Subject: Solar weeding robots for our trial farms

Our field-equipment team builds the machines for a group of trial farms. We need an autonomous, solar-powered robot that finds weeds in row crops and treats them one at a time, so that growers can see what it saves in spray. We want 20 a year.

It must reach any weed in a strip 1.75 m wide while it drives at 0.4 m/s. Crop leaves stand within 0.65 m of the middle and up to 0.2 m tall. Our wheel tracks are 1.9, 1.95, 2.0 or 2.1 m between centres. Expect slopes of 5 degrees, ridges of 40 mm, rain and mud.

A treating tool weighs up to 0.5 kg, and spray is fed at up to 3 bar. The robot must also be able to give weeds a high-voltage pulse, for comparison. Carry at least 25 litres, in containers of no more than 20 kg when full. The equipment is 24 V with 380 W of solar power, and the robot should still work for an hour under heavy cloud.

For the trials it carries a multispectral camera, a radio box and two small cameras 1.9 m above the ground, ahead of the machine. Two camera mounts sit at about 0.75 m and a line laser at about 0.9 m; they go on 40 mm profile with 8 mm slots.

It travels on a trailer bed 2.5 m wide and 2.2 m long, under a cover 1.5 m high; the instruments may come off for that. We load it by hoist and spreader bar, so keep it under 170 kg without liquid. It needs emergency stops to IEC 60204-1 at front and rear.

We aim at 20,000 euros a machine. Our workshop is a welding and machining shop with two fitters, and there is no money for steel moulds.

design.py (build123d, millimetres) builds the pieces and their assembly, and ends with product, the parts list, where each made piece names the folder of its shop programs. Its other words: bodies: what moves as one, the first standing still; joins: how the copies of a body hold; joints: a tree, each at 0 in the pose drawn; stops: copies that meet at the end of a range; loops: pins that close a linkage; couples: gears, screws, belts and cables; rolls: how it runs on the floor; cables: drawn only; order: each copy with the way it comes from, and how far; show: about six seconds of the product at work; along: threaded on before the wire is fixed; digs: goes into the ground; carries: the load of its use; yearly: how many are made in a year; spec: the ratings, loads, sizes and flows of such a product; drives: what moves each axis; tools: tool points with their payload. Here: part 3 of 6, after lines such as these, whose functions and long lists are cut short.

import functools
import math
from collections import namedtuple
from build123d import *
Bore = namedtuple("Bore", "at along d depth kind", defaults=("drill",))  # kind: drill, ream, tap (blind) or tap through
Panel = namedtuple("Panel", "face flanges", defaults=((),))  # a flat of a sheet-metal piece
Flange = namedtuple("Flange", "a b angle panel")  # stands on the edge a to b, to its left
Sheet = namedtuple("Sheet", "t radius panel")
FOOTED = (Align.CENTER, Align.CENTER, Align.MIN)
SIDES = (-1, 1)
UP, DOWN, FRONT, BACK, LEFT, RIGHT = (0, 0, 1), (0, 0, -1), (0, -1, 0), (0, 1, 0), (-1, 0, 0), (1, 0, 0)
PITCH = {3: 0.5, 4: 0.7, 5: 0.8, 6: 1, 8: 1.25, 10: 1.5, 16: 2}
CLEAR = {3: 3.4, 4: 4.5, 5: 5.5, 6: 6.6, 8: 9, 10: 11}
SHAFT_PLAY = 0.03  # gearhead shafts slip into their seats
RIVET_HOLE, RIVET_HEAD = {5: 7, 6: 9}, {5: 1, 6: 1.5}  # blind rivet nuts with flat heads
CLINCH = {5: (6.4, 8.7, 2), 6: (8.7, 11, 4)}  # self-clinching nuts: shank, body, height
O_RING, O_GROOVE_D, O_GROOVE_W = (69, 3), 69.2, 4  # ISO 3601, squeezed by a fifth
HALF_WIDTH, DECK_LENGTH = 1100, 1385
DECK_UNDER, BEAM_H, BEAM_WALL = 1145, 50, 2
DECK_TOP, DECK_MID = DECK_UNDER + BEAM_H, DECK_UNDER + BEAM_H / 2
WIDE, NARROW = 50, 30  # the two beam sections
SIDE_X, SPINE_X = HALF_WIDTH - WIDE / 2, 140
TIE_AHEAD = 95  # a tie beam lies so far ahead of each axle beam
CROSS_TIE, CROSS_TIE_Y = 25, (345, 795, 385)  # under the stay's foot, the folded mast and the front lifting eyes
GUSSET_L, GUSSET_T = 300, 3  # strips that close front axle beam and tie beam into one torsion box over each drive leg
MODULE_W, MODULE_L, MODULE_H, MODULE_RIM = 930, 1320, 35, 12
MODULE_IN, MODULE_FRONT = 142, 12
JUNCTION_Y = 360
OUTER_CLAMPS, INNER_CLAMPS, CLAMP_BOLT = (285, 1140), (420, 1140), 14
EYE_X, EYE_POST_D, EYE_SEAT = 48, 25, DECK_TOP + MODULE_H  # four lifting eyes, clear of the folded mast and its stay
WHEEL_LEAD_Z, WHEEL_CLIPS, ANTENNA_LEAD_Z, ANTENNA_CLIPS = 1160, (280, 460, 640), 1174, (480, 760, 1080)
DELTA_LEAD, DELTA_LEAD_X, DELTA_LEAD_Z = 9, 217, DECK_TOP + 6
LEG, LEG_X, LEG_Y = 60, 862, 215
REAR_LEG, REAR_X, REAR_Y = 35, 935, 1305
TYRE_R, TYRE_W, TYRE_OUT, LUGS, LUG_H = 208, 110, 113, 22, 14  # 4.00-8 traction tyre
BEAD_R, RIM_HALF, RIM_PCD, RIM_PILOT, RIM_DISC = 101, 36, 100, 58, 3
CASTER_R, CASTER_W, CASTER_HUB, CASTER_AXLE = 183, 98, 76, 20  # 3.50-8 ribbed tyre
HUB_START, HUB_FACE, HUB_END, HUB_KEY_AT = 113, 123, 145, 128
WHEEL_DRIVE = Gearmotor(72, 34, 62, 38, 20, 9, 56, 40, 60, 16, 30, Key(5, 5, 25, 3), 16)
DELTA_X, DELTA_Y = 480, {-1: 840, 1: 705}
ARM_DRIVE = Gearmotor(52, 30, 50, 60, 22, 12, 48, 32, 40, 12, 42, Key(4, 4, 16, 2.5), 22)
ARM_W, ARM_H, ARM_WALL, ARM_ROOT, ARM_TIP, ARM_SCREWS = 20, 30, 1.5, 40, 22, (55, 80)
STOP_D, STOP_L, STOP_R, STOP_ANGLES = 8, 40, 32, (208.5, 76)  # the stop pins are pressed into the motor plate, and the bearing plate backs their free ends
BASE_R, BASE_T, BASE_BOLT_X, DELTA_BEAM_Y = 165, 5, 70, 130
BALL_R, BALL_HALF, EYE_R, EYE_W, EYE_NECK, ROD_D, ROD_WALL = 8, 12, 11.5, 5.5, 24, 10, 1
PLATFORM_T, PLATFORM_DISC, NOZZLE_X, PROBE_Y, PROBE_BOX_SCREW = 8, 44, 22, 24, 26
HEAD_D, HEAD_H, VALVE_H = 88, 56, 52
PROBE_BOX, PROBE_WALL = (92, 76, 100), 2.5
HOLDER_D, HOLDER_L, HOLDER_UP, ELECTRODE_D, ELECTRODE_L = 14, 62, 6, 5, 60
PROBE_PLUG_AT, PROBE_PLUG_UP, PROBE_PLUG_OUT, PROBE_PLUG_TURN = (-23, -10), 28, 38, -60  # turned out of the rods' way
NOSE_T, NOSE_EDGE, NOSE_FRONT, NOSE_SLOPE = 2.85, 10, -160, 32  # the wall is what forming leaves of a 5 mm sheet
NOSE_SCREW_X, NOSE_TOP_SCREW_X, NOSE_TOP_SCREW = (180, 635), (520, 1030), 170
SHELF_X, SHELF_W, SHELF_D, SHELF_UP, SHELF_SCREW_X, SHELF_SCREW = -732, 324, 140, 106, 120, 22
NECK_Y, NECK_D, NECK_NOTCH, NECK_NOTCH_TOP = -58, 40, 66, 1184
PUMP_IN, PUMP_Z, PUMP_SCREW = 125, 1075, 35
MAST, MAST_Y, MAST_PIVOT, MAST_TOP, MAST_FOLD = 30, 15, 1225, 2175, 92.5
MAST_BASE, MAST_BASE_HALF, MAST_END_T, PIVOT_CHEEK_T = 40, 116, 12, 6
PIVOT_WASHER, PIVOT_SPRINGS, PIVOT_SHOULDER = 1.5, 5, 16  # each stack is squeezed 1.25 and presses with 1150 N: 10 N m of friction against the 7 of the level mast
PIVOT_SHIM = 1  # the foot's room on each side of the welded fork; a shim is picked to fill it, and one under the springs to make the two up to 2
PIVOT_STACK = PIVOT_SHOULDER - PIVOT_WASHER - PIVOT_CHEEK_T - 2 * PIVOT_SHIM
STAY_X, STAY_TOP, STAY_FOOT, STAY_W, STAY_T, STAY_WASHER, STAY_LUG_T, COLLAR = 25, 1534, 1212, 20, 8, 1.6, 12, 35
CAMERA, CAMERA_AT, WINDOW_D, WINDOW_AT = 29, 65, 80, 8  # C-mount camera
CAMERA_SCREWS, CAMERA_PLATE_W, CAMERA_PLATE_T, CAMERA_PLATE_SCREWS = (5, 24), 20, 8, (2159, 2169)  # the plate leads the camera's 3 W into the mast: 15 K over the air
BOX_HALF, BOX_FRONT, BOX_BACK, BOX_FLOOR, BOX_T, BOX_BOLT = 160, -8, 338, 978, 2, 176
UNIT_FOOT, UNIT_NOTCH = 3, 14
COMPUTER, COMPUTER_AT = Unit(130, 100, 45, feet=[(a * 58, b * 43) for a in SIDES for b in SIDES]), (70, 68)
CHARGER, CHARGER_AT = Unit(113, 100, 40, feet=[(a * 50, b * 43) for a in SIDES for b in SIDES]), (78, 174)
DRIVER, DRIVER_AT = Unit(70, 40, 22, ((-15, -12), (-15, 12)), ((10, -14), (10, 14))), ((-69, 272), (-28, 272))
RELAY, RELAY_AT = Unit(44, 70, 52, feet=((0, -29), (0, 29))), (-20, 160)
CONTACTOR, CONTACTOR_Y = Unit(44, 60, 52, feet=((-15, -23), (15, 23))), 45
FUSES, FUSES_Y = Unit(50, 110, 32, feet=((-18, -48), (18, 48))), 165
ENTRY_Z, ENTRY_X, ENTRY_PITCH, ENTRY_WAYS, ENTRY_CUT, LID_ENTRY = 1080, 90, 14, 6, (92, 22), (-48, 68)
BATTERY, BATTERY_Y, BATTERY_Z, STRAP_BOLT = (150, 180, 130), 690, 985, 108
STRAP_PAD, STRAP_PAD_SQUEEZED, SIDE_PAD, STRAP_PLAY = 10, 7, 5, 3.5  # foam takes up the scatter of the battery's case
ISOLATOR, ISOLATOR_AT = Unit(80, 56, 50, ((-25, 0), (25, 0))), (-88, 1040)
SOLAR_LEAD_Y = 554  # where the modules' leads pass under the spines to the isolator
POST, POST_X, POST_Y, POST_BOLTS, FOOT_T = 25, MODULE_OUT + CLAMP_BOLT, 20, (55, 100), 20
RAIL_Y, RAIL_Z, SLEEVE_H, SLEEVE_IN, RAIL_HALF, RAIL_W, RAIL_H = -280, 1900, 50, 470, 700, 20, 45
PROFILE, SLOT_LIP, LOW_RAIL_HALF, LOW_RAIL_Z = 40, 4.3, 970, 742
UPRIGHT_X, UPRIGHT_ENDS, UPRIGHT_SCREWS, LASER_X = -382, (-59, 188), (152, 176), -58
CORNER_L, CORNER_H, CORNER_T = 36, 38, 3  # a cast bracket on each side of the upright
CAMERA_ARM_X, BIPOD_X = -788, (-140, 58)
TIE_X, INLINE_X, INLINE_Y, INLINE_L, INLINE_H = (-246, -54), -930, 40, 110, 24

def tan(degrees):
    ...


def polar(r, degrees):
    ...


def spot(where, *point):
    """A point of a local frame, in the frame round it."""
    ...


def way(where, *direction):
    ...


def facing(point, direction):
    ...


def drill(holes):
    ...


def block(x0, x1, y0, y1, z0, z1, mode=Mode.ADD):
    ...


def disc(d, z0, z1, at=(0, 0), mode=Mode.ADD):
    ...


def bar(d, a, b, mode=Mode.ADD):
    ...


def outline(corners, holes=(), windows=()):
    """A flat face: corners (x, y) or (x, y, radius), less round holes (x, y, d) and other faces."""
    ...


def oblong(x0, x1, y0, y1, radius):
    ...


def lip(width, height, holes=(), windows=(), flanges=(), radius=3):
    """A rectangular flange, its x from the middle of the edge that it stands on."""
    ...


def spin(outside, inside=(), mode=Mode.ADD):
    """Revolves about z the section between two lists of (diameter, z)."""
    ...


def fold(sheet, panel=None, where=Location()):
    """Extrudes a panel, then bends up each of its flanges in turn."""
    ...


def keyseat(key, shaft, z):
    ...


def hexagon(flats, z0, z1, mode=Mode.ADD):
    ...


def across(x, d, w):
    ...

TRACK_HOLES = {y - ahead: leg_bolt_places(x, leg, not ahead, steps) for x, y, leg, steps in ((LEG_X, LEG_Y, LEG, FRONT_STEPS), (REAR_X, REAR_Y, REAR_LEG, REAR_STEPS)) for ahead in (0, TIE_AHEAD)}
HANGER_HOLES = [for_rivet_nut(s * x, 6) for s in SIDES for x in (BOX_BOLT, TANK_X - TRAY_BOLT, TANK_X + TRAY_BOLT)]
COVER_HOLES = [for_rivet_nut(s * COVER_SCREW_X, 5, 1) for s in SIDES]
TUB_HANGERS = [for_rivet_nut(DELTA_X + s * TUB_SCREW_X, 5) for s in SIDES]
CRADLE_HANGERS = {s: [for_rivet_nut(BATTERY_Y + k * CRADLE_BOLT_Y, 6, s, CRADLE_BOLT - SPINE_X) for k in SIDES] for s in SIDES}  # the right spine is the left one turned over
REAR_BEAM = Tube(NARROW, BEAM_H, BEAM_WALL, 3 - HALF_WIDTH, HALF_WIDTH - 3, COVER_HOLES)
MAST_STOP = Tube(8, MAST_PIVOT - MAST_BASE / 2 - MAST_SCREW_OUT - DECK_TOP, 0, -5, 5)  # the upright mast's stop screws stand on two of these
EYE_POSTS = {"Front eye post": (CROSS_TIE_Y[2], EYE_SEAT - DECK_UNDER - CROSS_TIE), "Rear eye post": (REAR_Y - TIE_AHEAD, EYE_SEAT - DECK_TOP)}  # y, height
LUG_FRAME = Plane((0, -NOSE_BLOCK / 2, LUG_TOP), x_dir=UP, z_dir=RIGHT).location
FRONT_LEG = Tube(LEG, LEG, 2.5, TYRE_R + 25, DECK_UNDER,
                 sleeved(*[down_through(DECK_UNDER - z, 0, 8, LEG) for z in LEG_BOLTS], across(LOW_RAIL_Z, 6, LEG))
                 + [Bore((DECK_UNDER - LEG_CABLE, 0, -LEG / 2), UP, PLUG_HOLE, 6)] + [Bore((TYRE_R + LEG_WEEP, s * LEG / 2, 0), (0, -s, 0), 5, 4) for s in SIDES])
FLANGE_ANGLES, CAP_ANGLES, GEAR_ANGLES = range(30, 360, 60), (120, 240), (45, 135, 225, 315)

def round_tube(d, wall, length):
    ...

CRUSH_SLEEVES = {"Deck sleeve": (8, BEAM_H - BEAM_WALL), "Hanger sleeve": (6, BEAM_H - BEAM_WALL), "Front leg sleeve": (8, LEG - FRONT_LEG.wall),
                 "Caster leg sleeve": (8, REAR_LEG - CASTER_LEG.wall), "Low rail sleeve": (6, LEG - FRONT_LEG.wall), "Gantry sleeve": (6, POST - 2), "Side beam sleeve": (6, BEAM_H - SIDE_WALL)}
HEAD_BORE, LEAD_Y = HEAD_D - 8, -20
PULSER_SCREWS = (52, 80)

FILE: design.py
def profile_section():
    """Outline and voids of a 40 x 40 profile with slots of 8."""
    face = PROFILE / 2
    slot = [(face, -4), (face - SLOT_LIP, -4), (face - SLOT_LIP, -10), (12.5, -10), (7.5, -5)]
    side = [(face, 2 - face)] + slot + [(x, -y) for x, y in slot[::-1]] + [(face, face - 2)]
    turned = lambda points, k: [tuple(round(v, 3) for v in spot(Rot(0, 0, 90 * k), *p)[:2]) for p in points]
    corner = [(12.5, 12.5), (17.5, 12.5), (17.5, 17.5), (12.5, 17.5)]
    return [p for k in range(4) for p in turned(side, k)], [turned(corner, k) for k in range(4)] + [turned([polar(3.5, 30 * k) for k in range(12)], 0)]


def profile(start, end):
    outer, voids = profile_section()
    extrude(Plane.YZ.offset(start) * outline(outer, windows=[outline(v) for v in voids]), end - start)


def make_low_rail():
    with BuildPart() as rail:
        profile(-LOW_RAIL_HALF, LOW_RAIL_HALF)
    return rail.part


UPRIGHT_HOLES = [across(0, 6.2, PROFILE)]


def make_rail_upright():
    with BuildPart() as upright:
        profile(*UPRIGHT_ENDS)
        drill(UPRIGHT_HOLES)
    return upright.part


def make_laser_plate():
    holes = [(x, z, d) for x, d in ((0, CLEAR[6]), (LASER_X, CLEAR[4])) for z in UPRIGHT_SCREWS]
    with BuildPart() as plate:
        extrude(outline(oblong(-95, PROFILE / 2, UPRIGHT_SCREWS[0] - 12, UPRIGHT_ENDS[1], 4), holes), 3)
    return plate.part


def nose_shelf_sheet():
    """y = 0 is where the level shelf meets the nose's slope."""
    start = -4 * tan(NOSE_SLOPE / 2)
    half = SHELF_W / 2
    tab = lip(SHELF_W, SHELF_SCREW + 12, [(s * SHELF_SCREW_X, SHELF_SCREW + start, CLEAR[5]) for s in SIDES])
    return Sheet(2, 2, Panel(outline([(-half, -SHELF_D), (half, -SHELF_D), (half, start), (-half, start)]), [
        Flange((-half, start), (half, start), NOSE_SLOPE, tab), Flange((half, -SHELF_D), (-half, -SHELF_D), -90, lip(SHELF_W, 9))]))


def make_nose_shelf():
    with BuildPart() as shelf:
        fold(nose_shelf_sheet())
    return shelf.part


# Standard parts, to their standards' sizes

FLATS = {3: 5.5, 4: 7, 5: 8, 6: 10, 8: 13, 10: 16, 12: 17, 16: 24, 22: 27}


def make_cap_screw(d, length):  # ISO 4762
    with BuildPart() as screw:
        head = {3: 5.5, 4: 7, 5: 8.5, 6: 10}[d]
        spin([(0.8 * d, -length), (d, 0.1 * d - length), (d, 0), (head, 0), (head, 0.9 * d), (0.9 * head, d)])
        hexagon({3: 2.5, 4: 3, 5: 4, 6: 5}[d], 0.45 * d, d, Mode.SUBTRACT)
    return screw.part


def make_button_screw(d, length):  # ISO 7380
    with BuildPart() as screw:
        head = {4: 7.6, 5: 9.5, 6: 10.5, 8: 14}[d]
        spin([(0.8 * d, -length), (d, 0.1 * d - length), (d, 0), (head, 0), (head, 0.1 * d), (0.8 * head, 0.36 * d), (0.5 * head, 0.55 * d)])
        hexagon({4: 2.5, 5: 3, 6: 4, 8: 5}[d], 0.15 * d, d, Mode.SUBTRACT)
    return screw.part


def make_hex_bolt(d, length):  # ISO 4017
    with BuildPart() as bolt:
        spin([(0.8 * d, -length), (d, 0.1 * d - length), (d, 0)])
        hexagon(FLATS[d], 0, {6: 4, 8: 5.3, 10: 6.4}[d])
    return bolt.part


def make_tapping_screw(d, length):
    with BuildPart() as screw:
        spin([(0.2 * d, -length), (d, 0.8 * d - length), (d, 0), (1.9 * d, 0), (1.9 * d, 0.48 * d), (1.25 * d, 0.83 * d)])
        hexagon(0.7 * d, 0.4 * d, d, Mode.SUBTRACT)
    return screw.part


def make_set_screw(d, length):  # ISO 4026
    with BuildPart() as screw:
        spin([(0.76 * d, -length), (d, 0.12 * d - length), (d, 0)])
        hexagon(d / 2, -0.55 * d, 0, Mode.SUBTRACT)
    return screw.part


def make_shoulder_screw(d, length, thread):  # ISO 7379
    head, high, neck = {8: (13, 5.5, 4.6), 10: (16, 7, 6.25)}[d]
    with BuildPart() as screw:
        spin([(thread - 1.2, -thread - 5), (thread, -thread - 4.4), (thread, -2.7), (neck, -2.7), (neck, 0), (d - 0.02, 0), (d - 0.02, length), (head, length), (head, length + high, 0.5)])
        hexagon(d / 2, length + 0.4 * high, length + high, Mode.SUBTRACT)
    return screw.part


def make_lock_nut(d):  # ISO 10511
    high, over = {4: (3.2, 5), 5: (4.7, 6.2), 6: (5.2, 7), 8: (6.8, 9.2)}[d]
    with BuildPart() as nut:
        hexagon(FLATS[d], 0, high)
        spin([(0.94 * FLATS[d], high), (0.8 * FLATS[d], over)])
        disc(d, 0, over, mode=Mode.SUBTRACT)
    return nut.part


def make_hex_sleeve(d, high):
    with BuildPart() as nut:
        hexagon(FLATS[d], 0, high)
        disc(d, 0, high, mode=Mode.SUBTRACT)
    return nut.part


def make_washer(bore, outside, t):
    return round_tube(outside, (outside - bore) / 2, t)


def make_clinch_nut(d):
    shank, body, high = CLINCH[d]
    with BuildPart() as nut:
        spin([(shank, -0.9), (shank, 0), (body, 0), (body, high)], [(d, -0.9), (d, high)])
    return nut.part


RIVET_NUTS = {5: (10, 5.6, 6.5, 12), 6: (13, 7.2, 7.5, 14)}  # the head, the neck's bore, and the depths between which the thread lies


def make_clinch_stud(d, length):  # its head lies flush in the sheet
    with BuildPart() as stud:
        spin([(d, 0), (d, length - 0.12 * d), (0.76 * d, length)])
    return stud.part


def make_rivet_nut(d):
    (head, neck, start, end), body = RIVET_NUTS[d], RIVET_HOLE[d] - 0.1
    with BuildPart() as nut:
        spin([(body - 0.8, -end), (body, 0.4 - end), (body, 0), (head, 0), (head, RIVET_HEAD[d])], [(d, -end), (d, -start), (neck, -start), (neck, RIVET_HEAD[d])])
    return nut.part


def make_housing_seal():
    with BuildPart() as ring:
        Torus(sum(O_RING) / 2, O_RING[1] / 2)
    return ring.part


def make_holder_clip():  # DIN 6799
    with BuildPart() as clip:
        spin([(18.5, 0), (18.5, 1.1)], [(9, 0), (9, 1.1)])
        block(0, 10, -3.8, 3.8, 0, 1.1, Mode.SUBTRACT)
    return clip.part


def make_electrode():
    with BuildPart() as rod:
        spin([(ELECTRODE_D - 1.2, -ELECTRODE_L), (ELECTRODE_D, 0.6 - ELECTRODE_L), (ELECTRODE_D, 0)])
    return rod.part


def make_latch_body():
    with BuildPart() as body:
        spin([(14.2, -26), (16, -25.1), (16, 0)])
        hexagon(19, 0, 8)
        disc(8.06, -26, 8, mode=Mode.SUBTRACT)
    return body.part


def make_latch_pin():
    with BuildPart() as pin:
        spin([(6.8, -34), (8, -33.4), (8, 8.3), (19, 8.3), (19, 18, 6), (31, 24, 3), (31, 37.3, 8)])
    return pin.part


def make_slot_nut():
    half = [(3.9, 1.2), (3.9, 0), (6.75, 0), (6.75, -4), (4.35, -6.4)]
    with BuildPart() as nut:
        extrude(Plane.YZ * outline(half + [(-y, z) for y, z in half[::-1]]), 11, both=True)
        disc(6, -8, 2, mode=Mode.SUBTRACT)
    return nut.part


def make_corner_bracket():
    """Its legs lie on x = 0 and y = 0."""
    with BuildPart() as bracket:
        extrude(outline([(0, 0), (CORNER_L, 0), (CORNER_L, CORNER_T), (CORNER_T, CORNER_L), (0, CORNER_L)]), CORNER_H / 2, both=True)
        block(CORNER_T, CORNER_L, CORNER_T, CORNER_L, CORNER_T - CORNER_H / 2, CORNER_H / 2 - CORNER_T, Mode.SUBTRACT)
        drill([Bore((PROFILE / 2, 0, 0), BACK, CLEAR[6], CORNER_T), Bore((0, PROFILE / 2, 0), RIGHT, CLEAR[6], CORNER_T)])
    return bracket.part


def make_dowel(d, length):  # ISO 2338
    with BuildPart() as pin:
        spin([(0.8 * d, 0), (d, 0.1 * d), (d, length - 0.1 * d), (0.8 * d, length)])
    return pin.part


def make_stop_pin():
    return make_dowel(STOP_D, STOP_L)


def make_spring_stack():  # DIN 2093 A 20, in series; drawn squeezed and as one piece
    pitch = PIVOT_STACK / PIVOT_SPRINGS
    vees = [point for k in range(1, PIVOT_SPRINGS, 2) for point in ((20, k * pitch - 0.2), (14, k * pitch), (20, k * pitch + 0.2))]
    with BuildPart() as stack:
        spin([(20, 0), *vees, (20, PIVOT_STACK)], [(10.2, 0), (10.2, PIVOT_STACK)])
    return stack.part


def make_lifting_eye():  # DIN 580 M10, the ring in the yz plane
    with BuildPart() as eye:
        spin([(8.2, -17), (10, -16.1), (10, 0), (25, 0), (25, 3.6), (5.6, 8)])
        with Locations((0, 0, 22.6)):
            Torus(17.5, 5, rotation=(0, 90, 0))
    return eye.part


def make_cable_gland():
    with BuildPart() as gland:
        spin([(16, -8), (16, 6), (20, 6), (20, 22, 4)])
        hexagon(19, 0, 4)
        disc(8, -8, 22, mode=Mode.SUBTRACT)
    return gland.part


def make_inner_ring(d, outside, width):
    return round_tube(d + 0.32 * (outside - d), 0.16 * (outside - d), width)


def make_outer_ring(d, outside, width):
    seal, land = d + 0.32 * (outside - d) + 0.3, outside - 0.32 * (outside - d)
    with BuildPart() as ring:
        spin([(outside, 0), (outside, width)], [(land, 0), (land, 0.3), (seal, 0.3), (seal, width - 0.3), (land, width - 0.3), (land, width)])
    return ring.part

def make_circlip(inside, outside, t):
    with BuildPart() as ring:
        spin([(outside, 0), (outside, t)], [(inside, 0), (inside, t)])
        block(-0.08 * inside, 0.08 * inside, -outside, 0, 0, t, Mode.SUBTRACT)
    return ring.part


def make_parallel_key(w, h, length):
    with BuildPart() as key:
        with BuildSketch():
            SlotOverall(length, w)
        extrude(amount=h)
    return key.part


def make_shaft_seal():
    with BuildPart() as seal:
        spin([(45.8, 0), (47, 0.7), (47, 6.3), (45.8, 7), (42.2, 7), (42.2, 2), (34.2, 2), (35, 5.6), (34.2, 6.6)], [(33, 0), (30, 0.3), (30, 0.7), (32.9, 1.6), (30, 5), (33.2, 6.6)])
    return seal.part


def make_mast_pad():
    with BuildPart() as pad:
        spin([(18, -5.5), (20, 0)])
    return pad.part


def make_beam_plug():
    with BuildPart() as plug:
        block(0, 3, -NARROW / 2, NARROW / 2, -BEAM_H / 2, BEAM_H / 2)
        block(-12, 0, BEAM_WALL - NARROW / 2, NARROW / 2 - BEAM_WALL, BEAM_WALL - BEAM_H / 2, BEAM_H / 2 - BEAM_WALL)
        block(-12, 0, 4 - NARROW / 2, NARROW / 2 - 4, 4 - BEAM_H / 2, BEAM_H / 2 - 4, Mode.SUBTRACT)
    return plug.part


def make_leg_plug():  # keeps water from running down the leg to the motor; drawn squeezed
    with BuildPart() as plug:
        Box(LEG - 2 * FRONT_LEG.wall, LEG - 2 * FRONT_LEG.wall, 20, align=FOOTED)
    return plug.part


# Gearmotors: the mounting face is z = 0 and the shaft points up

DRIVES = {"wheel": WHEEL_DRIVE, "arm": ARM_DRIVE}


def make_gearhead(size):
    g = DRIVES[size]
    with BuildPart() as case:
        spin([(g.body, -g.gear), (g.body, -g.stage), (g.d, -g.stage), (g.d, 0), (g.spigot - 0.04, 0), (g.spigot - 0.04, 2.5), (g.spigot - 1, 3)],
             [(g.body - 8, -g.gear), (g.body - 8, -14), (g.shaft + 0.1, -14), (g.shaft + 0.1, 3)])
        for angle in GEAR_ANGLES:
            disc(5, -12, 0, polar(g.pcd / 2, angle), Mode.SUBTRACT)
    return case.part


def make_gear_output(size):
    g = DRIVES[size]
    with BuildPart() as carrier:
        spin([(g.body - 9, -22), (g.body - 9, -14.2), (g.shaft - SHAFT_PLAY, -14.2), (g.shaft - SHAFT_PLAY, g.reach - 0.8), (g.shaft - 1.6, g.reach)])
        planet = (g.body - 9) / 2 - 5
        for angle in (0, 120, 240):
            disc(planet, 2 - g.gear, -22, polar(4.5 + planet / 2, angle))
        keyseat(g.key, g.shaft, g.key_at)
    return carrier.part


def make_motor_stator(size):
    g = DRIVES[size]
    front, rear = -g.gear, -g.gear - g.motor
    with BuildPart() as stator:
        spin([(g.body - 2, rear), (g.body, rear + 1), (g.body, front - 1), (g.body - 2, front)],
             [(8.1, rear), (8.1, rear + 5), (29, rear + 5), (29, front - 5), (8.1, front - 5), (8.1, front)])
        block(g.body / 2 - 2, g.body / 2 + 7, -7, 7, front - 14, front - 2)  # outlet for power, brake and encoder; a wheel motor's lead is moulded into it
        if size == "arm":
            block(g.body / 2 + 0.5, g.body / 2 + 7, -7, 7, front - 14, front + 19)  # keyed socket
    return stator.part


def make_motor_rotor(size):
    g = DRIVES[size]
    front, rear = -g.gear, -g.gear - g.motor
    with BuildPart() as rotor:
        spin([(8, rear - g.brake - 3), (8, rear + 5.2), (28, rear + 5.2), (28, front - 5.2), (8, front - 5.2), (8, front + 16)])
    return rotor.part


def make_motor_brake(size):
    g = DRIVES[size]
    front = -g.gear - g.motor
    with BuildPart() as brake:
        spin([(g.body - 2, front - g.brake), (g.body - 2, front - 6), (g.body - 6, front - 6), (g.body - 6, front - 3), (g.body - 2, front - 3), (g.body - 2, front)], [(8.1, front - g.brake), (8.1, front)])
    return brake.part


def make_motor_encoder(size):
    g = DRIVES[size]
    front = -g.gear - g.motor - g.brake
    with BuildPart() as encoder:
        spin([(38, front - g.encoder), (40, front - g.encoder + 1), (40, front)])
        disc(14, front - 4, front, mode=Mode.SUBTRACT)
    return encoder.part


# Wheels, about z

def casing(radius, width, seat, crown):
    """A tyre's solid section, crowned by an arc that drops so far at the shoulders."""
    with BuildSketch(Plane.XZ) as section:
        with BuildLine():
            shoulder = width / 2 - 4
            Polyline((BEAD_R + 15, seat), (BEAD_R, seat), (BEAD_R, -seat), (BEAD_R + 15, -seat))
            ThreePointArc((radius - crown, shoulder), (radius, 0), (radius - crown, -shoulder))
            for s in SIDES:
                ThreePointArc((BEAD_R + 15, s * seat), (0.6 * (radius - crown) + 0.4 * (BEAD_R + 15), s * width / 2), (radius - crown, s * shoulder))
        make_face()
    return section.sketch


def air_space(radius, width, seat):
    half = [(BEAD_R, seat - 9), (BEAD_R + 17, seat - 9), (BEAD_R + 38, width / 2 - 8), (radius - 30, width / 2 - 10), (radius - 9, 14)]
    spin([(2 * r, -z) for r, z in half] + [(2 * r, z) for r, z in half[::-1]], mode=Mode.SUBTRACT)


def make_drive_tyre():
    rows = [(-5, -7, 0), (14, -2.5, 0), (34, 2, 4), (TYRE_W / 2 - 4, 5, 11), (TYRE_W / 2, 5.6, 26)]  # across the tread, degrees round, drop
    with BuildPart() as lugs:
        loft([Rot(0, 0, a) * Pos(0, 0, z) * outline([(TYRE_R - 20 - 2 * min(drop, 14), -9), (TYRE_R - drop, -7), (TYRE_R - drop, 7), (TYRE_R - 20 - 2 * min(drop, 14), 9)]) for z, a, drop in rows], ruled=True)
    with BuildPart() as tyre:
        crown = 2 * (TYRE_R - LUG_H)
        half = [(2 * BEAD_R, RIM_HALF), (2 * BEAD_R + 30, RIM_HALF), (276, TYRE_W / 2 - 4, 40), (crown - 52, TYRE_W / 2 - 4), (crown - 16, 40), (crown, 18)]
        spin([(d, -z, *r) for d, z, *r in half], half)
        other = lugs.part.mirror(Plane.XY)
        air_space(TYRE_R - LUG_H, TYRE_W - 8, RIM_HALF)
        add([Rot(0, 0, 180 / LUGS * k) * (other if k % 2 else lugs.part) for k in range(2 * LUGS)])
    return tyre.part


def rim_barrel(seat):
    half = [(BEAD_R + 14, seat + 3), (BEAD_R + 14, seat), (BEAD_R, seat), (BEAD_R, seat - 14), (BEAD_R - 10, seat - 20)]
    under = [(BEAD_R + 2, seat + 3), (BEAD_R - 2.5, seat - 1), (BEAD_R - 2.5, seat - 12.5), (BEAD_R - 12.5, seat - 18.5)]
    both = lambda points: [(2 * r, -z) for r, z in points] + [(2 * r, z) for r, z in points[::-1]]
    spin(both(half), both(under))
    bar(8, (BEAD_R - 6, 0, seat - 14), (BEAD_R - 24, 0, seat + 2))  # valve


def make_drive_rim():
    face = HUB_FACE - TYRE_OUT
    with BuildPart() as rim:
        rim_barrel(RIM_HALF)
        spin([(RIM_PILOT, face), (136, face), (156, face - 10), (180, face - 10)], [(RIM_PILOT, face + RIM_DISC), (139, face + RIM_DISC), (159, face - 7), (180, face - 7)])
        for angle in GEAR_ANGLES:
            disc(CLEAR[10], 0, 20, polar(RIM_PCD / 2, angle), Mode.SUBTRACT)
        with BuildSketch(Plane.XY.offset(face + RIM_DISC)):  # pressed ribs between the bolts
            with PolarLocations(RIM_PCD / 2, len(GEAR_ANGLES)):
                SlotOverall(32, 14)
        extrude(amount=3, taper=45)
    return rim.part


def make_caster_tyre():
    with BuildPart() as tyre:
        revolve(casing(CASTER_R, CASTER_W, RIM_HALF - 4, 26), Axis.Z)
        for z, r in ((7, 3), (19, 6), (30, 12)):  # ribbed tread
            for s in SIDES:
                spin([(400, s * z - 1), (400, s * z + 1)], [(2 * (CASTER_R - r), s * z - 1), (2 * (CASTER_R - r), s * z + 1)], Mode.SUBTRACT)
        air_space(CASTER_R, CASTER_W, RIM_HALF - 4)
    return tyre.part


def make_caster_rim():
    half = CASTER_HUB / 2 - 1
    with BuildPart() as rim:
        rim_barrel(RIM_HALF - 4)
        disc(52, -half, half)
        with PolarLocations(BEAD_R / 2 + 6, 12, 15):
            Box(BEAD_R - 34, 5, 22)  # spokes
        spin([(154, -20), (154, 20)], [(146, -20), (146, 20)])
        with PolarLocations(BEAD_R - 18, 24):
            Box(14, 3, 40)  # a ring of short ribs
        disc(38, -half, half, mode=Mode.SUBTRACT)
        for s in SIDES:
            disc(42, s * (half - 12), s * half, mode=Mode.SUBTRACT)
    return rim.part


def make_caster_bearings():
    half = CASTER_HUB / 2
    with BuildPart() as bearings:
        disc(25, -half, half)
        for s in SIDES:
            disc(42, s * (half - 13), s * (half - 1))
        disc(CASTER_AXLE, -half, half, mode=Mode.SUBTRACT)
    return bearings.part


# Delta parts

def make_rod_eye():
    """The ball's centre is the origin, its bore runs along x, the shank along z."""
    with BuildPart() as eye:
        bar(2 * EYE_R, (-EYE_W / 2, 0, 0), (EYE_W / 2, 0, 0))
        spin([(EYE_W - 0.5, EYE_R - 2), (ROD_D, EYE_NECK - 3), (ROD_D, EYE_NECK), (ROD_D - 2 * ROD_WALL - 0.15, EYE_NECK), (ROD_D - 2 * ROD_WALL - 0.15, EYE_NECK + 19), (6.5, EYE_NECK + 20)])
        Sphere(BALL_R + 0.04, rotation=(0, 90, 0), mode=Mode.SUBTRACT)
    return eye.part


def make_rod_ball():
    with BuildPart() as ball:
        Sphere(BALL_R)
        disc(6, -BALL_HALF, BALL_HALF)
        disc(4.1, -BALL_HALF, BALL_HALF, mode=Mode.SUBTRACT)
    return ball.part


def make_dosing_valve():
    with BuildPart() as valve:
        block(-32, 32, -11, 11, 0, 20)
        disc(18, 20, VALVE_H)
        for s in SIDES:
            disc(20, 20, 44, (s * NOZZLE_X * 0.95, 0))  # coils
            disc(8, 0, 10, (s * NOZZLE_X, 0), Mode.SUBTRACT)
            disc(2, 0, 14, (s * NOZZLE_X, 0), Mode.SUBTRACT)
        block(-6, 6, LEAD_Y - 5, -10, 4, 20)  # socket
        bar(3, (-NOZZLE_X - 2, 0, 14), (NOZZLE_X + 2, 0, 14), Mode.SUBTRACT)
        disc(4, 12, VALVE_H, mode=Mode.SUBTRACT)
        disc(10, VALVE_H - 12, VALVE_H, mode=Mode.SUBTRACT)
    return valve.part


def make_nozzle():
    with BuildPart() as nozzle:
        hexagon(12, 0, 6)
        spin([(7, -PLATFORM_T - 8), (8, -PLATFORM_T - 7.5), (8, 6), (6, 12)])
        disc(2, -20, 9, mode=Mode.SUBTRACT)
        disc(0.8, 0, 12, mode=Mode.SUBTRACT)
    return nozzle.part


def make_hose_fitting():
    with BuildPart() as fitting:
        hexagon(14, 0, 9)
        spin([(9, -14), (10, -13.5), (10, 9), (13, 9), (13, 17), (10, 17), (10, 19), (13, 19), (13, 21)])
        disc(4, -14, 21, mode=Mode.SUBTRACT)
        disc(6.1, 8, 21, mode=Mode.SUBTRACT)
    return fitting.part


def make_pulser():
    with BuildPart() as pulser:
        wall = PROBE_BOX[1] / 2 - PROBE_WALL
        block(-30, 30, wall - 20, wall, 44, 88)
        for z in PULSER_SCREWS:
            bar(4, (0, wall, z), (0, wall - 10, z), Mode.SUBTRACT)
    return pulser.part


def make_probe_plug():
    with BuildPart() as plug:
        spin([(12, -12), (12, 0), (15, 0), (15, 14), (13, 14), (13, PROBE_PLUG_UP)])
        hexagon(17, 0, 4)
        bar(15, (8, 0, PROBE_PLUG_UP), (12 - PROBE_PLUG_OUT, 0, PROBE_PLUG_UP))
        bar(9, (0, 0, PROBE_PLUG_UP), (-PROBE_PLUG_OUT, 0, PROBE_PLUG_UP))
    return plug.part


# Liquid

NECK_TILT = Pos(0, 0, 18) * Rot(20, 0, 0)


def make_filler_neck():
    with BuildPart() as neck:
        spin([(NECK_D - 0.2, -3), (NECK_D - 0.2, 0), (56, 0), (56, 2.5), (44, 2.5), (44, 18)])
        with Locations(NECK_TILT):
            Sphere(23, arc_size1=-20, arc_size2=30)
            Cylinder(22, 44, align=FOOTED)
            Cylinder(16, 44, align=FOOTED, mode=Mode.SUBTRACT)
        disc(34, -3, 25, mode=Mode.SUBTRACT)
    return neck.part


def make_filler_cap():
    with BuildPart() as cap:
        spin([(80, -17), (80, 6, 6), (36, 6), (32, 11, 2)])  # the boss houses the vent
        with Locations((0, 0, -6)), PolarLocations(45, 12):
            Cylinder(7, 30, mode=Mode.SUBTRACT)  # finger grips
        disc(44, -17, 0, mode=Mode.SUBTRACT)
        spin([(70, -17), (70, 2)], [(50, -17), (50, 2)], Mode.SUBTRACT)
    return cap.part


def make_tank_stopper():
    with BuildPart() as stopper:
        spin([(11, -8), (13.6, -3.3), (12.6, -3.3), (12.6, 0), (24, 0), (24, 12), (34, 12), (34, 25, 6)])
        disc(9, -8, 10, mode=Mode.SUBTRACT)
    return stopper.part


def make_tank_plug():
    with BuildPart() as plug:
        spin([(11, -8), (13.6, -3.3), (12.6, -3.3), (12.6, 0), (18, 0), (16, 2)])
        disc(9, -8, 0, mode=Mode.SUBTRACT)
    return plug.part


def make_coupling_plug():
    with BuildPart() as plug:
        spin([(11.8, -3), (11.8, 0), (22, 0), (22, 4), (9, 4), (9, 19), (7, 22)], [(5, -3), (5, 22)])
    return plug.part


def make_coupling_socket():
    with BuildPart() as socket:
        spin([(23, -4), (23, 0), (16, 0), (16, 13), (13, 13), (13, 22)], [(16, -4), (9.2, 1), (9.2, 15), (6.1, 15), (6.1, 22)])
    return socket.part


BOWL_X, BOWL_DROP, PUMP_INLET, PUMP_OUTLET = -60, 225, (-28, 13, -22), (-55, 40, 22)


def make_pump():
    """Its back lies on y = 0; the filter's sediment bowl hangs below."""
    with BuildPart() as pump:
        block(-45, 45, 0, 10, -20, 20)
        bar(38, (-10, 28, 0), (50, 28, 0))
        block(BOWL_X - 12, -10, 6, 50, -22, 22)
        disc(20, 30 - BOWL_DROP, -22, (BOWL_X, 28))
        disc(28, -BOWL_DROP, 30 - BOWL_DROP, (BOWL_X, 28))
        for port, direction in ((PUMP_INLET, DOWN), (PUMP_OUTLET, UP)):  # push-in collets
            bar(12, port, Vector(port) + Vector(direction) * 4)
            bar(6.1, port, Vector(port) + Vector(direction) * 4, Mode.SUBTRACT)
        for s in SIDES:
            bar(5, (s * PUMP_SCREW, 0, 0), (s * PUMP_SCREW, 9, 0), Mode.SUBTRACT)
    return pump.part


# Electrics

def make_module_frame():
    with BuildPart() as frame:
        half = MODULE_W / 2
        block(-half, half, 0, MODULE_L, 0, MODULE_H)
        block(MODULE_RIM - half, half - MODULE_RIM, MODULE_RIM, MODULE_L - MODULE_RIM, 0, MODULE_H, Mode.SUBTRACT)
        block(2 - half, half - 2, 2, MODULE_L - 2, 2, MODULE_H - 8, Mode.SUBTRACT)
        block(4 - half, half - 4, 4, MODULE_L - 4, MODULE_H - 6, MODULE_H - 1.5, Mode.SUBTRACT)
        with BuildSketch(*[Plane((0, MODULE_L / 2, z)) for z in (10, 22)]):  # two flutes run round the profile
            Rectangle(MODULE_W, MODULE_L)
            Rectangle(MODULE_W - 1.6, MODULE_L - 1.6, mode=Mode.SUBTRACT)
        extrude(amount=2, mode=Mode.SUBTRACT)
    return frame.part


def make_module_laminate():
    with BuildPart() as laminate:
        block(4 - MODULE_W / 2, MODULE_W / 2 - 4, 4, MODULE_L - 4, MODULE_H - 6, MODULE_H - 1.5)
        block(-55, 55, JUNCTION_Y - 40, JUNCTION_Y + 40, 8, MODULE_H - 6)  # junction box
    return laminate.part


def cased(unit, fins=0):
    with BuildPart() as case:
        Box(unit.w, unit.d, unit.h, align=FOOTED)
        fillet(case.edges().filter_by(Axis.Z), 3)
        if fins:
            with Locations((0, unit.d / 2, unit.h)), GridLocations(8, 0, fins, 1):
                Box(4, unit.d * 0.7, 12, mode=Mode.SUBTRACT)
        for tap in unit.taps:
            disc(4, 0, 10, tap, Mode.SUBTRACT)
        for foot in unit.feet:
            disc(CLEAR[4], 0, UNIT_FOOT, foot, Mode.SUBTRACT)
            with Locations((*foot, UNIT_FOOT)):
                Box(UNIT_NOTCH, UNIT_NOTCH, unit.h, align=FOOTED, mode=Mode.SUBTRACT)
    return case.part


def make_computer():
    return cased(COMPUTER, 12)


def make_solar_charger():
    return cased(CHARGER, 10)


def make_servo_driver():
    return cased(DRIVER)


def make_contactor():
    return cased(CONTACTOR)


def make_fuse_block():
    return cased(FUSES)


def make_drive_fuse_block():
    return cased(FUSES)


def make_safety_relay():
    return cased(RELAY)


def make_battery_isolator():
    with BuildPart() as isolator:
        add(cased(ISOLATOR))
        disc(26, ISOLATOR.h, ISOLATOR.h + 3, (14, 0))
        block(10, 18, -18, 18, ISOLATOR.h + 3, ISOLATOR.h + 14)
    return isolator.part


def make_battery_pad():
    with BuildPart() as pad:
        block(-19, 19, 10 - BATTERY[1] / 2, BATTERY[1] / 2 - 10, -STRAP_PAD, 0)
    return pad.part


def make_side_pad():
    with BuildPart() as pad:
        block(-SIDE_PAD, 0, -18, 18, -31, -11)
    return pad.part


def make_tow_socket():  # with its cap on
    with BuildPart() as socket:
        spin([(12, -12), (12, 0), (15, 0), (15, 16, 2)])
        hexagon(17, 0, 4)
    return socket.part


def make_battery():
    with BuildPart() as battery:
        Box(*BATTERY, align=FOOTED)
        fillet(battery.edges(), 4)
        for s in SIDES:
            block(45, 65, s * 55 - 10, s * 55 + 10, BATTERY[2], BATTERY[2] + 16)  # terminals
    return battery.part


def entry_way(k):
    return (k - (ENTRY_WAYS - 1) / 2) * ENTRY_PITCH


def make_entry_grommet(*cables):
    w, h = ENTRY_CUT
    with BuildPart() as entry:
        for over, z0, z1 in ((4, 0, 4), (0, -BOX_T, 0), (0.8, -BOX_T - 2, -BOX_T)):
            extrude(Pos(0, 0, z0) * outline(oblong(-w / 2 - over, w / 2 + over, -h / 2 - over, h / 2 + over, 8 + over), [(entry_way(k), 0, d) for k, d in enumerate(cables) if d]), z1 - z0)
    return entry.part


def make_grommet(hole, bore, outside, t):
    with BuildPart() as grommet:
        spin([(hole, -t - 2), (hole + 1.4, -t), (hole, -t), (hole, 0), (outside, 0), (outside, 2, 0.8)], [(bore, -t - 2), (bore, 2)])
    return grommet.part


def make_stop_body():
    with BuildPart() as body:
        spin([(22, -13), (22, 0), (29.5, 0), (29.5, 11, 1.2)])
        disc(18.3, 5, 11, mode=Mode.SUBTRACT)
        block(-7.5, 7.5, -7.5, 7.5, -42, -13)  # two normally closed contacts
    return body.part


def make_stop_head():
    with BuildPart() as head:
        spin([(18, 10), (18, 17), (40, 17, 1.5), (40, 34, 7)])
    return head.part


def make_key_switch():
    with BuildPart() as switch:
        spin([(20, -38), (20, -13), (22, -13), (22, 0), (29, 0), (27, 8)])
        block(-1, 1, -5, 5, 3, 8, Mode.SUBTRACT)
    return switch.part


def make_status_lamp():
    with BuildPart() as lamp:
        spin([(12, -16), (12, 0), (16, 0), (15, 3), (9, 5)])
    return lamp.part


def make_camera():
    with BuildPart() as camera:
        Box(CAMERA, CAMERA, CAMERA, align=FOOTED)
        spin([(32, -44), (32, -34), (29, -33), (29, -5), (23, -5), (23, 0)])  # lens
        disc(24, -44, -42, mode=Mode.SUBTRACT)
        disc(10, CAMERA, CAMERA + 5)
        for z in CAMERA_SCREWS:
            bar(3, (-CAMERA / 2, 0, z), (5 - CAMERA / 2, 0, z), Mode.SUBTRACT)
    return camera.part


def make_reset_button():
    with BuildPart() as button:
        spin([(12, -16), (12, 0), (15, 0), (15, 2.5), (10, 2.5), (10, 5, 1)])
    return button.part


def make_hood_vent():
    with BuildPart() as vent:
        spin([(6, -7), (6, 0), (11, 0), (11, 4, 1.5)])
        disc(3, -7, 1, mode=Mode.SUBTRACT)
    return vent.part


def make_hood_window():
    with BuildPart() as window:
        disc(WINDOW_D, 0, 2)
    return window.part


def make_antenna():
    with BuildPart() as antenna:
        spin([(16, -14), (16, 0), (84, 0), (84, 18, 8), (30, 58, 14)])
    return antenna.part


def make_stay_pin():
    with BuildPart() as pin:
        spin([(5.6, -53), (7.96, -51.8), (7.96, 0), (12, 0), (12, 2.5), (22, 2.5, 1.5), (22, 17.5, 1.5), (8, 17.5), (8, 21.5, 0.6)])
    return pin.part


# Trial instruments

def make_trial_camera():
    """It hangs from the tapped hole in its top."""
    with BuildPart() as camera:
        block(-17, 17, -16, 16, -32, 0)
        fillet(camera.edges().filter_by(Axis.Y), 4)
        bar(20, (0, -6, -16), (0, -30, -30))
        disc(6, -11, 0, mode=Mode.SUBTRACT)
    return camera.part


def make_radio_box():
    """Its back lies on the rail, y = 0."""
    with BuildPart() as box:
        block(-42, 42, -52, 0, 28, 114)
        chamfer(box.edges().filter_by(Axis.Z), 9)
        block(-40, 30, -24, 0, -30, 28)
        for x in (-15, 15):
            bar(6, (x, 0, 0), (x, -13, 0), Mode.SUBTRACT)
    return box.part


def make_spectral_camera():
    with BuildPart() as camera:
        block(-44, 76, -64, 0, -14, 34)
        fillet(camera.edges().filter_by(Axis.Z), 8)
        block(-42, 72, -70, 0, 36, 46)  # sun shade
        block(-30, 60, -50, -10, 34, 36)
        for x in (-18, 16, 50):
            disc(24, -30, -14, (x, -34))
        for x in (-25, 25):
            bar(6, (x, 0, 0), (x, -13, 0), Mode.SUBTRACT)
    return camera.part


def jointed(points, d):
    for a, b in zip(points, points[1:]):
        bar(d, a, b)
    with Locations(*points):
        Sphere(0.8 * d)


def make_camera_arm():
    """Its foot lies on the low rail's front, y = 0."""
    with BuildPart() as arm:
        block(-24, 24, -20, 0, -48, 26)
        jointed([(20, -22, -2), (109, -30, 49), (113, -30, 115)], 18)
        jointed([(113, -30, 115), (290, -30, 94)], 12)
        bar(54, (109, -58, 49), (109, -40, 49))  # locking knob
        block(290, 338, -52, -8, 62, 108)
        bar(26, (314, -30, 62), (314, -30, 48))
        bar(22, (0, -14, -46), (0, -14, -92))
        jointed([(0, -14, -88), (5, -14, -205)], 8)
        bar(20, (5, -14, -204), (5, -14, -226))
        bar(CLEAR[6], (0, 0, 0), (0, -40, 0), Mode.SUBTRACT)
    return arm.part


def make_camera_bipod():
    left, right = BIPOD_X
    with BuildPart() as bipod:
        block(left - 16, left + 16, -20, 0, -16, 18)
        block(right - 19, right + 19, -20, 0, -44, 52)
        jointed([(left + 4, -17, 24), (-64, -30, 150)], 18)
        jointed([(right - 8, -17, 30), (-12, -30, 112)], 18)
        jointed([(right - 2, -12, 50), (right - 4, -22, 78), (8, -28, 92)], 13)
        block(-64, 2, -60, -4, 112, 182)
        bar(8, (left - 14, -10, 0), (left - 47, -10, 0))
        jointed([(left - 47, -10, 0), (left - 14, -30, 70)], 11)  # clamping lever
        for x in BIPOD_X:
            bar(CLEAR[6], (x, 0, 0), (x, -40, 0), Mode.SUBTRACT)
    return bipod.part


TIED = {"Rail tie": (7.6, [(-RAIL_W / 2, RAIL_H / 2), (RAIL_W / 2, RAIL_H / 2), (RAIL_W / 2 + 4.5, 2)]),  # strap width, and half of what it goes round
        "Arm tie": (4.8, [(ARM_H / 2, ARM_W / 2), (-ARM_H / 2, ARM_W / 2), (-ARM_H / 2 - 7.2, 6)]),
        "Rod tie": (4.8, [(ROD_D / 2, 2.1), (2.1, ROD_D / 2), (-2.1, ROD_D / 2), (-ROD_D / 2 - 12.7, 3)])}


def make_cable_tie(name):
    width, half = TIED[name]
    bundle = outline(half + [(x, -y) for x, y in half[::-1]])
    with BuildPart() as tie:
        with BuildSketch(Plane.YZ):
            add(bundle)
            offset(amount=1.2)
            add(bundle, mode=Mode.SUBTRACT)
        extrude(amount=width / 2, both=True)
    return tie.part


def make_cable_clip(d=7):
    """The cable runs along x, 1.5 clear of the face that it sticks to."""
    middle = d / 2 + 1.5
    with BuildPart() as clip:
        block(-10, 10, -9, 9, 0, 1.2)
        bar(d + 2.6, (-4, 0, middle), (4, 0, middle))
        bar(d + 0.2, (-4, 0, middle), (4, 0, middle), Mode.SUBTRACT)
        block(-4, 4, 2 - d / 2, d / 2 - 2, middle, 2 * middle, Mode.SUBTRACT)
    return clip.part


def make_inline_plug():
    with BuildPart() as plug:
        block(-38, 38, -15, 15, 0, INLINE_H)
        fillet(plug.edges(), 7)
        bar(14, (-INLINE_L / 2, 0, INLINE_H / 2), (INLINE_L / 2, 0, INLINE_H / 2))
    return plug.part


def make_line_laser():
    with BuildPart() as laser:
        block(-9, 9, -18, 0, UPRIGHT_SCREWS[0] - 10, UPRIGHT_ENDS[1])
        disc(14, UPRIGHT_SCREWS[0] - 22, UPRIGHT_SCREWS[0] - 10, (0, -9))
        for z in UPRIGHT_SCREWS:
            bar(4, (0, 0, z), (0, -10, z), Mode.SUBTRACT)
    return laser.part


# The robot is put together here: each copy gets its place, its body, its joins and its step
# Every screw without a lock nut goes in with medium thread locker

PLACES, STANDARD, CATALOGUE = {}, {}, {}
BODIES, JOINS, JOINTS, LOOPS, COUPLES, STOPS, DRIVEN, ORDER = {"frame": []}, [], [], [], [], [], [], []
SCREWS = {"Cap screw": ("cap_screw", "ISO4762 M"), "Button screw": ("button_screw", "ISO7380 M"), "Bolt": ("hex_bolt", "ISO4017 M"),
          "Set screw": ("set_screw", "ISO4026 M"), "Tapping screw": ("tapping_screw", "TAPPING ")}
BEARINGS = {6005: (25, 47, 12), 6001: (12, 28, 8), 6804: (20, 32, 7), 6803: (17, 26, 5)}


def rounded(vector):
    return [round(v, 6) for v in vector]


def standard(piece, bought, *shape, **more):
    STANDARD[piece], CATALOGUE[piece] = shape, {"bought": bought, **more}
    return piece


def place(piece, where, body="frame", **joins):
    """A new copy; joins name the copies that it is welded, glued or pressed to."""
    PLACES.setdefault(piece, []).append(where)
    copy = f"{piece}-{len(PLACES[piece])}"
    BODIES.setdefault(body, []).append(copy)
    for how, others in joins.items():
        JOINS.extend([copy, other, how] for other in ([others] if isinstance(others, str) else others))
    return copy


def step(steps, names, source=None, travel=60):
    steps.append({"put": names, **({"from": rounded(source), "travel": travel} if source and steps else {})})


def fit(steps, piece, where, source=None, travel=60, body="frame", **joins):
    copy = place(piece, where, body, **joins)
    step(steps, [copy], source, travel)
    return copy


def mount(steps, name, group, source, travel):
    steps.append({"group": name, "steps": group})
    step(steps, ["@" + name], source, travel)


def screw(steps, kind, d, length, seats, body="frame", nut=None):
    """A screw on each seat, whose z points out of the work; nut: the grip at which a lock nut follows."""
    shape, norm = SCREWS[kind]
    piece = standard(f"{kind} {norm.split(' ')[1]}{d}x{length}", f"{norm}{d}x{length}", shape, d, length, finish="zinc steel")
    for seat in seats:
        copy = fit(steps, piece, seat, way(seat, *UP), length + 2, body)
        if nut:
            lock_nut(steps, d, seat * Pos(0, 0, -nut) * Rot(180, 0, 0), length - nut + 1, body)
    return copy


def sleeve(steps, piece, mouths):
    """A crush sleeve into each hole, whose z points out of the tube."""
    for mouth in mouths:
        fit(steps, piece, mouth * Rot(180, 0, 0), way(mouth, *UP), CRUSH_SLEEVES[piece][1] + 15)


def large_washer(steps, d, seat, body="frame", travel=10):
    """Gives the seat on top of it."""
    bore, outside, t = {5: (5.3, 15, 1.2), 6: (6.4, 18, 1.6), 8: (8.4, 24, 2)}[d]
    piece = standard(f"Large washer M{d}", f"large washer ISO 7093 M{d}, {bore} x {outside} x {t}", "washer", bore, outside, t, material="stainless steel", finish="steel" if d == 8 else "blackened steel")
    fit(steps, piece, seat, way(seat, *UP), travel, body)
    return seat * Pos(0, 0, t)


def deck_bolts(length, places, hung):
    """Bolts from below through what hangs so thick under the deck, so that they come out with the solar modules in place."""
    for x, y in places:
        screw(ORDER, "Bolt", 8, length, [facing((x, y, DECK_UNDER - hung), DOWN)])
        lock_nut(ORDER, 8, large_washer(ORDER, 8, Pos(x, y, DECK_TOP), travel=20), 15)


def rivet_nuts(beam, where, holes):
    for hole in holes:
        d = next(size for size, bore in RIVET_HOLE.items() if bore == hole.d)
        seat = where * facing(hole.at, -Vector(hole.along))
        piece = standard(f"Rivet nut M{d}", f"blind rivet nut M{d}, flat head, sheet 0.5-3, steel", "rivet_nut", d, material="zinc steel", finish="zinc steel",
                         threads=[tapped(d, *[(0, 0, -z) for z in RIVET_NUTS[d][2:]])])
        fit(ORDER, piece, seat, way(seat, *UP), 16, crimp=beam)


def clinch_nut(steps, d, seat, sheet):
    fit(steps, standard(f"Clinch nut M{d}", f"CLINCH M{d}", "clinch_nut", d), seat, way(seat, *UP), 10, press=sheet)


def clinch_studs(steps, d, seats, sheet):
    length = {3: 6, 4: 12}[d]
    piece = standard(f"Clinch stud M{d}x{length}", f"STUD M{d}x{length}", "clinch_stud", d, length)
    step(steps, [place(piece, seat, press=sheet) for seat in seats], way(seats[0], *DOWN), length + 2)


def grommet(steps, name, hole, bore, t, seat, wall, body="frame"):
    piece = standard(name + " grommet", f"slit push-in cone grommet {hole}, bore {bore}, wall {round(2 * t) / 2:g}", "grommet", hole, bore, hole + 4, t, material="rubber EPDM", finish="black rubber")
    fit(steps, piece, seat, way(seat, *UP), 10, body, snap=wall)


def dowel(steps, d, length, floor, seat, body="frame"):
    """Pressed into its seat, as far as that frame."""
    fit(steps, standard(f"Dowel {d}x{length}", f"ISO2338 {d}x{length}", "dowel", d, length), floor, way(floor, *UP), length + 2, body, press=seat)


def spacer(steps, name, bore, outside, t, seat):
    fit(steps, standard(name, f"spacer {bore} x {outside} x {t}", "washer", bore, outside, t, material="aluminium", finish="aluminium"), seat, way(seat, *UP), 10)
    return seat * Pos(0, 0, t)


def cable_tie(name, where, held, body="frame"):
    piece = standard(name, f"cable tie {TIED[name][0]} x 200", "cable_tie", name, material="PA6", finish="black plastic", flexible=True)
    ORDER.append({"put": [place(piece, where, body, tie=held)], "in_place": "tied"})


def lock_nut(steps, d, seat, travel, body="frame"):
    fit(steps, standard(f"Lock nut M{d}", f"ISO10511 M{d}", "lock_nut", d), seat, way(seat, *UP), travel, body)


def panel_nut(steps, d, pitch, seat, travel, kind="Panel", body="frame"):
    piece = standard(f"{kind} nut M{d}", f"{kind.lower()} nut M{d} x {pitch}", "hex_sleeve", d, 4, material="brass", finish="nickel", threads=[tapped(d, (0, 0, 0), (0, 0, 4), pitch=pitch)])
    fit(steps, piece, seat, way(seat, *UP), travel, body)


def stop_button(steps, name, seat, grip):
    step(steps, [place("Stop body", seat), place("Stop head", seat, name)], way(seat, *UP), 50)
    joint(name, "slide", "frame", spot(seat, 0, 0, 10), way(seat, *DOWN), range=[0, 5], holds_by=steps[-1]["put"][::-1])
    panel_nut(steps, 22, 1.5, seat * Pos(0, 0, -grip) * Rot(180, 0, 0), 60)


def bearing(steps, size, where, source, travel, body, seat):
    outer = place(standard(f"Outer ring {size}", f"BEARING {size}", "outer_ring", *BEARINGS[size]), where, press=seat)
    inner = place(standard(f"Inner ring {size}", f"BEARING {size}", "inner_ring", *BEARINGS[size]), where, body)
    step(steps, [outer, inner], source, travel)
    return inner


def circlip(name, bought, *sizes):
    return standard(name, bought, "circlip", *sizes, material="spring steel", finish="blackened steel", flexible=True)


def fit_key(steps, key, shaft, where, body, seat):
    size = f"{key.w}x{key.h}x{key.length}"
    piece = standard("Key " + size, f"parallel key DIN6885 A {size.replace('x', ' x ')}, steel C45", "parallel_key", *key[:3], material="steel C45", finish="bright steel")
    fit(steps, piece, where * Pos(shaft / 2 - key.sunk, 0, 0) * Rot(0, 90, 0), way(where, *RIGHT), key.h, body, press=seat)


def joint(name, kind, on, at, axis, moves=None, **more):
    JOINTS.append({"name": name, "type": kind, "on": on, "moves": moves or name, "at": rounded(at), "axis": rounded(axis), **more})


def tapped(d, a, b, male=False, pitch=None):
    return {"male": male, "d": d, "pitch": pitch or PITCH[d], "from": rounded(a), "to": rounded(b)}


GEARMOTORS = {  # name, ratio, grams of gearhead, output, stator, rotor, brake and encoder, rated and peak N m, degrees a second
    "wheel": ("planetary servo gearmotor 72 mm, 100:1, IP65, brushless motor 24 V 150 W 0.48 N m 3000 rpm, spring-applied brake 0.24 N m, encoder, moulded lead", 100, (900, 550, 480, 160, 260, 30), 35, 70, 180),
    "arm": ("planetary servo gearmotor 52 mm, 36:1, brushless motor 24 V 90 W 0.29 N m 3000 rpm, spring-applied brake 0.5 N m, absolute encoder", 36, (380, 220, 430, 170, 150, 25), 8.5, 15, 300)}


def gearmotor(steps, size, where, name, body, axis, socket, source, turned=0):
    """The unit's six parts, its rotor's joint, and its drive. Gives the output's copy."""
    bought, ratio, grams, rated, peak, speed = GEARMOTORS[size]
    taps = [tapped(5, (*p, 0), (*p, -12)) for p in (polar(DRIVES[size].pcd / 2, a) for a in GEAR_ANGLES)]
    parts = [("gearhead", "gearhead", "frame", "steel"), ("gear output", "gear_output", body, "bright steel"), ("motor stator", "motor_stator", "frame", "black paint"),
             ("motor rotor", "motor_rotor", name + " rotor", "bright steel"), ("brake", "motor_brake", "frame", "zinc steel"), ("encoder", "motor_encoder", "frame", "black plastic")]
    names = [place(standard(f"{size.title()} {part}", bought, shape, size, material="steel", finish=finish, grams=g, **({"threads": taps} if part == "gearhead" else {})),
                   where * Rot(0, 0, {"gearhead": 0, "gear output": turned}.get(part, socket)), on) for (part, shape, on, finish), g in zip(parts, grams)]
    step(steps, names, source, 50)
    joint(name + " rotor", "hinge", "frame", spot(where, 0, 0, -DRIVES[size].gear - 20), axis)
    COUPLES.append({"follows": name + " rotor", "drive": name, "ratio": ratio, "between": [names[3], names[1]], "unit": True})
    DRIVEN.append({"joint": name, "by": names[2:4], "rated": rated, "peak": peak, "speed": speed, "brake": True})
    return names[1]


HAND = {-1: "left", 1: "right"}
ALONG_Y = Rot(0, 0, 90)
STAY_LUG_FRAME = Pos(STAY_X + STAY_T + STAY_WASHER, CROSS_TIE_Y[0], STAY_FOOT) * Plane.YZ.location

def build_deck():
    level = lambda y: Pos(0, y, DECK_MID)
    lengthwise = lambda s, x: Pos(s * x, 0, DECK_MID) * ALONG_Y * Rot(90 + 90 * s, 0, 0)
    front = fit(ORDER, "Front beam", level(NARROW / 2))
    sides = [fit(ORDER, "Side beam", lengthwise(s, SIDE_X), UP, weld=front) for s in SIDES]
    rear = fit(ORDER, "Rear beam", level(DECK_LENGTH - NARROW / 2), UP, weld=sides)
    rows = (("Front axle beam", LEG_Y, HANGER_HOLES + COVER_HOLES), ("Rear tie beam", REAR_Y - TIE_AHEAD, []), ("Front tie beam", LEG_Y - TIE_AHEAD, HANGER_HOLES), ("Rear axle beam", REAR_Y, []))
    beams = [fit(ORDER, piece, level(y), UP, weld=sides) for piece, y, _ in rows]
    spines = [fit(ORDER, "Spine", lengthwise(s, SPINE_X), UP, weld=beams[:2]) for s in SIDES]
    inserts = [(front, level(NARROW / 2), HANGER_HOLES, []), (rear, level(DECK_LENGTH - NARROW / 2), COVER_HOLES, [])]
    inserts += [(beam, level(y), holes, TRACK_HOLES[y]) for beam, (_, y, holes) in zip(beams, rows)]
    for s, side, spine in zip(SIDES, sides, spines):
        inserts.append((spine, lengthwise(s, SPINE_X), CRADLE_HANGERS[s], []))
        for k in SIDES:
            where = level(LEG_Y - TIE_AHEAD / 2) * Pos(0, 0, k * (BEAM_H - GUSSET_T) / 2) * Rot(0, 0, 90 - 90 * s)
            fit(ORDER, "Deck gusset", where, (0, 0, k), weld=[side, beams[0], beams[2]])
            where = level(DELTA_Y[s] + k * DELTA_BEAM_Y) * Rot(0, 0, 90 - 90 * s)
            inserts.append((fit(ORDER, "Delta beam", where, UP, weld=[side, spine]), where, TUB_HANGERS, [DELTA_X + a * BASE_BOLT_X for a in SIDES]))
    ties = [fit(ORDER, piece, Pos(0, y, DECK_UNDER + CROSS_TIE / 2), UP, weld=spines) for piece, y in zip(("Spine tie", "Spine tie", "Lifting bar"), CROSS_TIE_Y)]
    fit(ORDER, "Stay lug", STAY_LUG_FRAME, UP, weld=ties[0])
    for s in SIDES:
        for (piece, (y, _)), under in zip(EYE_POSTS.items(), (ties[2], beams[1])):
            fit(ORDER, piece, Pos(s * EYE_X, y, EYE_SEAT), UP, weld=under)
        fit(ORDER, "Pivot cheek", Pos(s * (MAST_BASE_HALF + PIVOT_WASHER + PIVOT_SHIM), MAST_Y, MAST_PIVOT) * Rot(0, 0, 90 - 90 * s) * Plane.YZ.location, UP, weld=front)
        fit(ORDER, "Mast stop", Pos(s * (MAST_BASE_HALF - MAST_END_T / 2), MAST_STOP.w / 2, DECK_TOP + MAST_STOP.h / 2), UP, weld=front)
        for x in NOSE_TOP_SCREW_X:
            fit(ORDER, "Nose lug", Pos(s * x, 0, 0) * LUG_FRAME, FRONT, weld=front)
    for s in SIDES:
        fit(ORDER, "Beam plug", Pos(s * REAR_BEAM.end, DECK_LENGTH - NARROW / 2, DECK_MID) * Rot(0, 0, 90 - 90 * s), (s, 0, 0), press=rear)
    for beam, where, holes, bolts in inserts:  # once the frame is coated
        rivet_nuts(beam, where, holes)
        if bolts:
            step(ORDER, [place("Deck sleeve", where * facing((x, 0, BEAM_H / 2), DOWN), glue=beam) for x in bolts], UP)
    for x in WHEEL_CLIPS:
        step(ORDER, [place("Cable clip", Plane((s * x, LEG_Y + WIDE / 2, WHEEL_LEAD_Z), x_dir=RIGHT, z_dir=BACK).location, glue=beams[0]) for s in SIDES], BACK, 10)
    for s, spine in zip(SIDES, spines):
        step(ORDER, [place("Cable clip", Plane((s * (SPINE_X - WIDE / 2), y, ANTENNA_LEAD_Z), x_dir=BACK, z_dir=(-s, 0, 0)).location, glue=spine) for y in ANTENNA_CLIPS], (-s, 0, 0), 10)
        fit(ORDER, "Cable clip", Pos(s * SPINE_X, SOLAR_LEAD_Y, DECK_UNDER) * Rot(180, 0, 0), DOWN, 10, glue=spine)
        clip = standard("Large cable clip", f"self-adhesive cable clip, to {DELTA_LEAD} mm", "cable_clip", DELTA_LEAD, material="PA6", finish="black plastic", grams=1)
        fit(ORDER, clip, Pos(s * DELTA_LEAD_X, DELTA_Y[s] - DELTA_BEAM_Y, DECK_TOP) * ALONG_Y, UP, 10, glue=f"Delta beam-{2 + s}")
    sleeve(ORDER, "Side beam sleeve", [Pos(-POST_X, y, DECK_TOP) for y in POST_BOLTS + OUTER_CLAMPS])
    sleeve(ORDER, "Hanger sleeve", [Pos(CLAMP_BOLT - MODULE_IN, y, DECK_TOP) for y in INNER_CLAMPS])
    fit(ORDER, "Mast pad", facing((0, CROSS_TIE_Y[1], DECK_UNDER + CROSS_TIE), DOWN), UP, glue=ties[1])


def leg_frame(s, x, y):
    return Plane((s * x, y, 0), x_dir=UP, z_dir=(s, 0, 0)).location
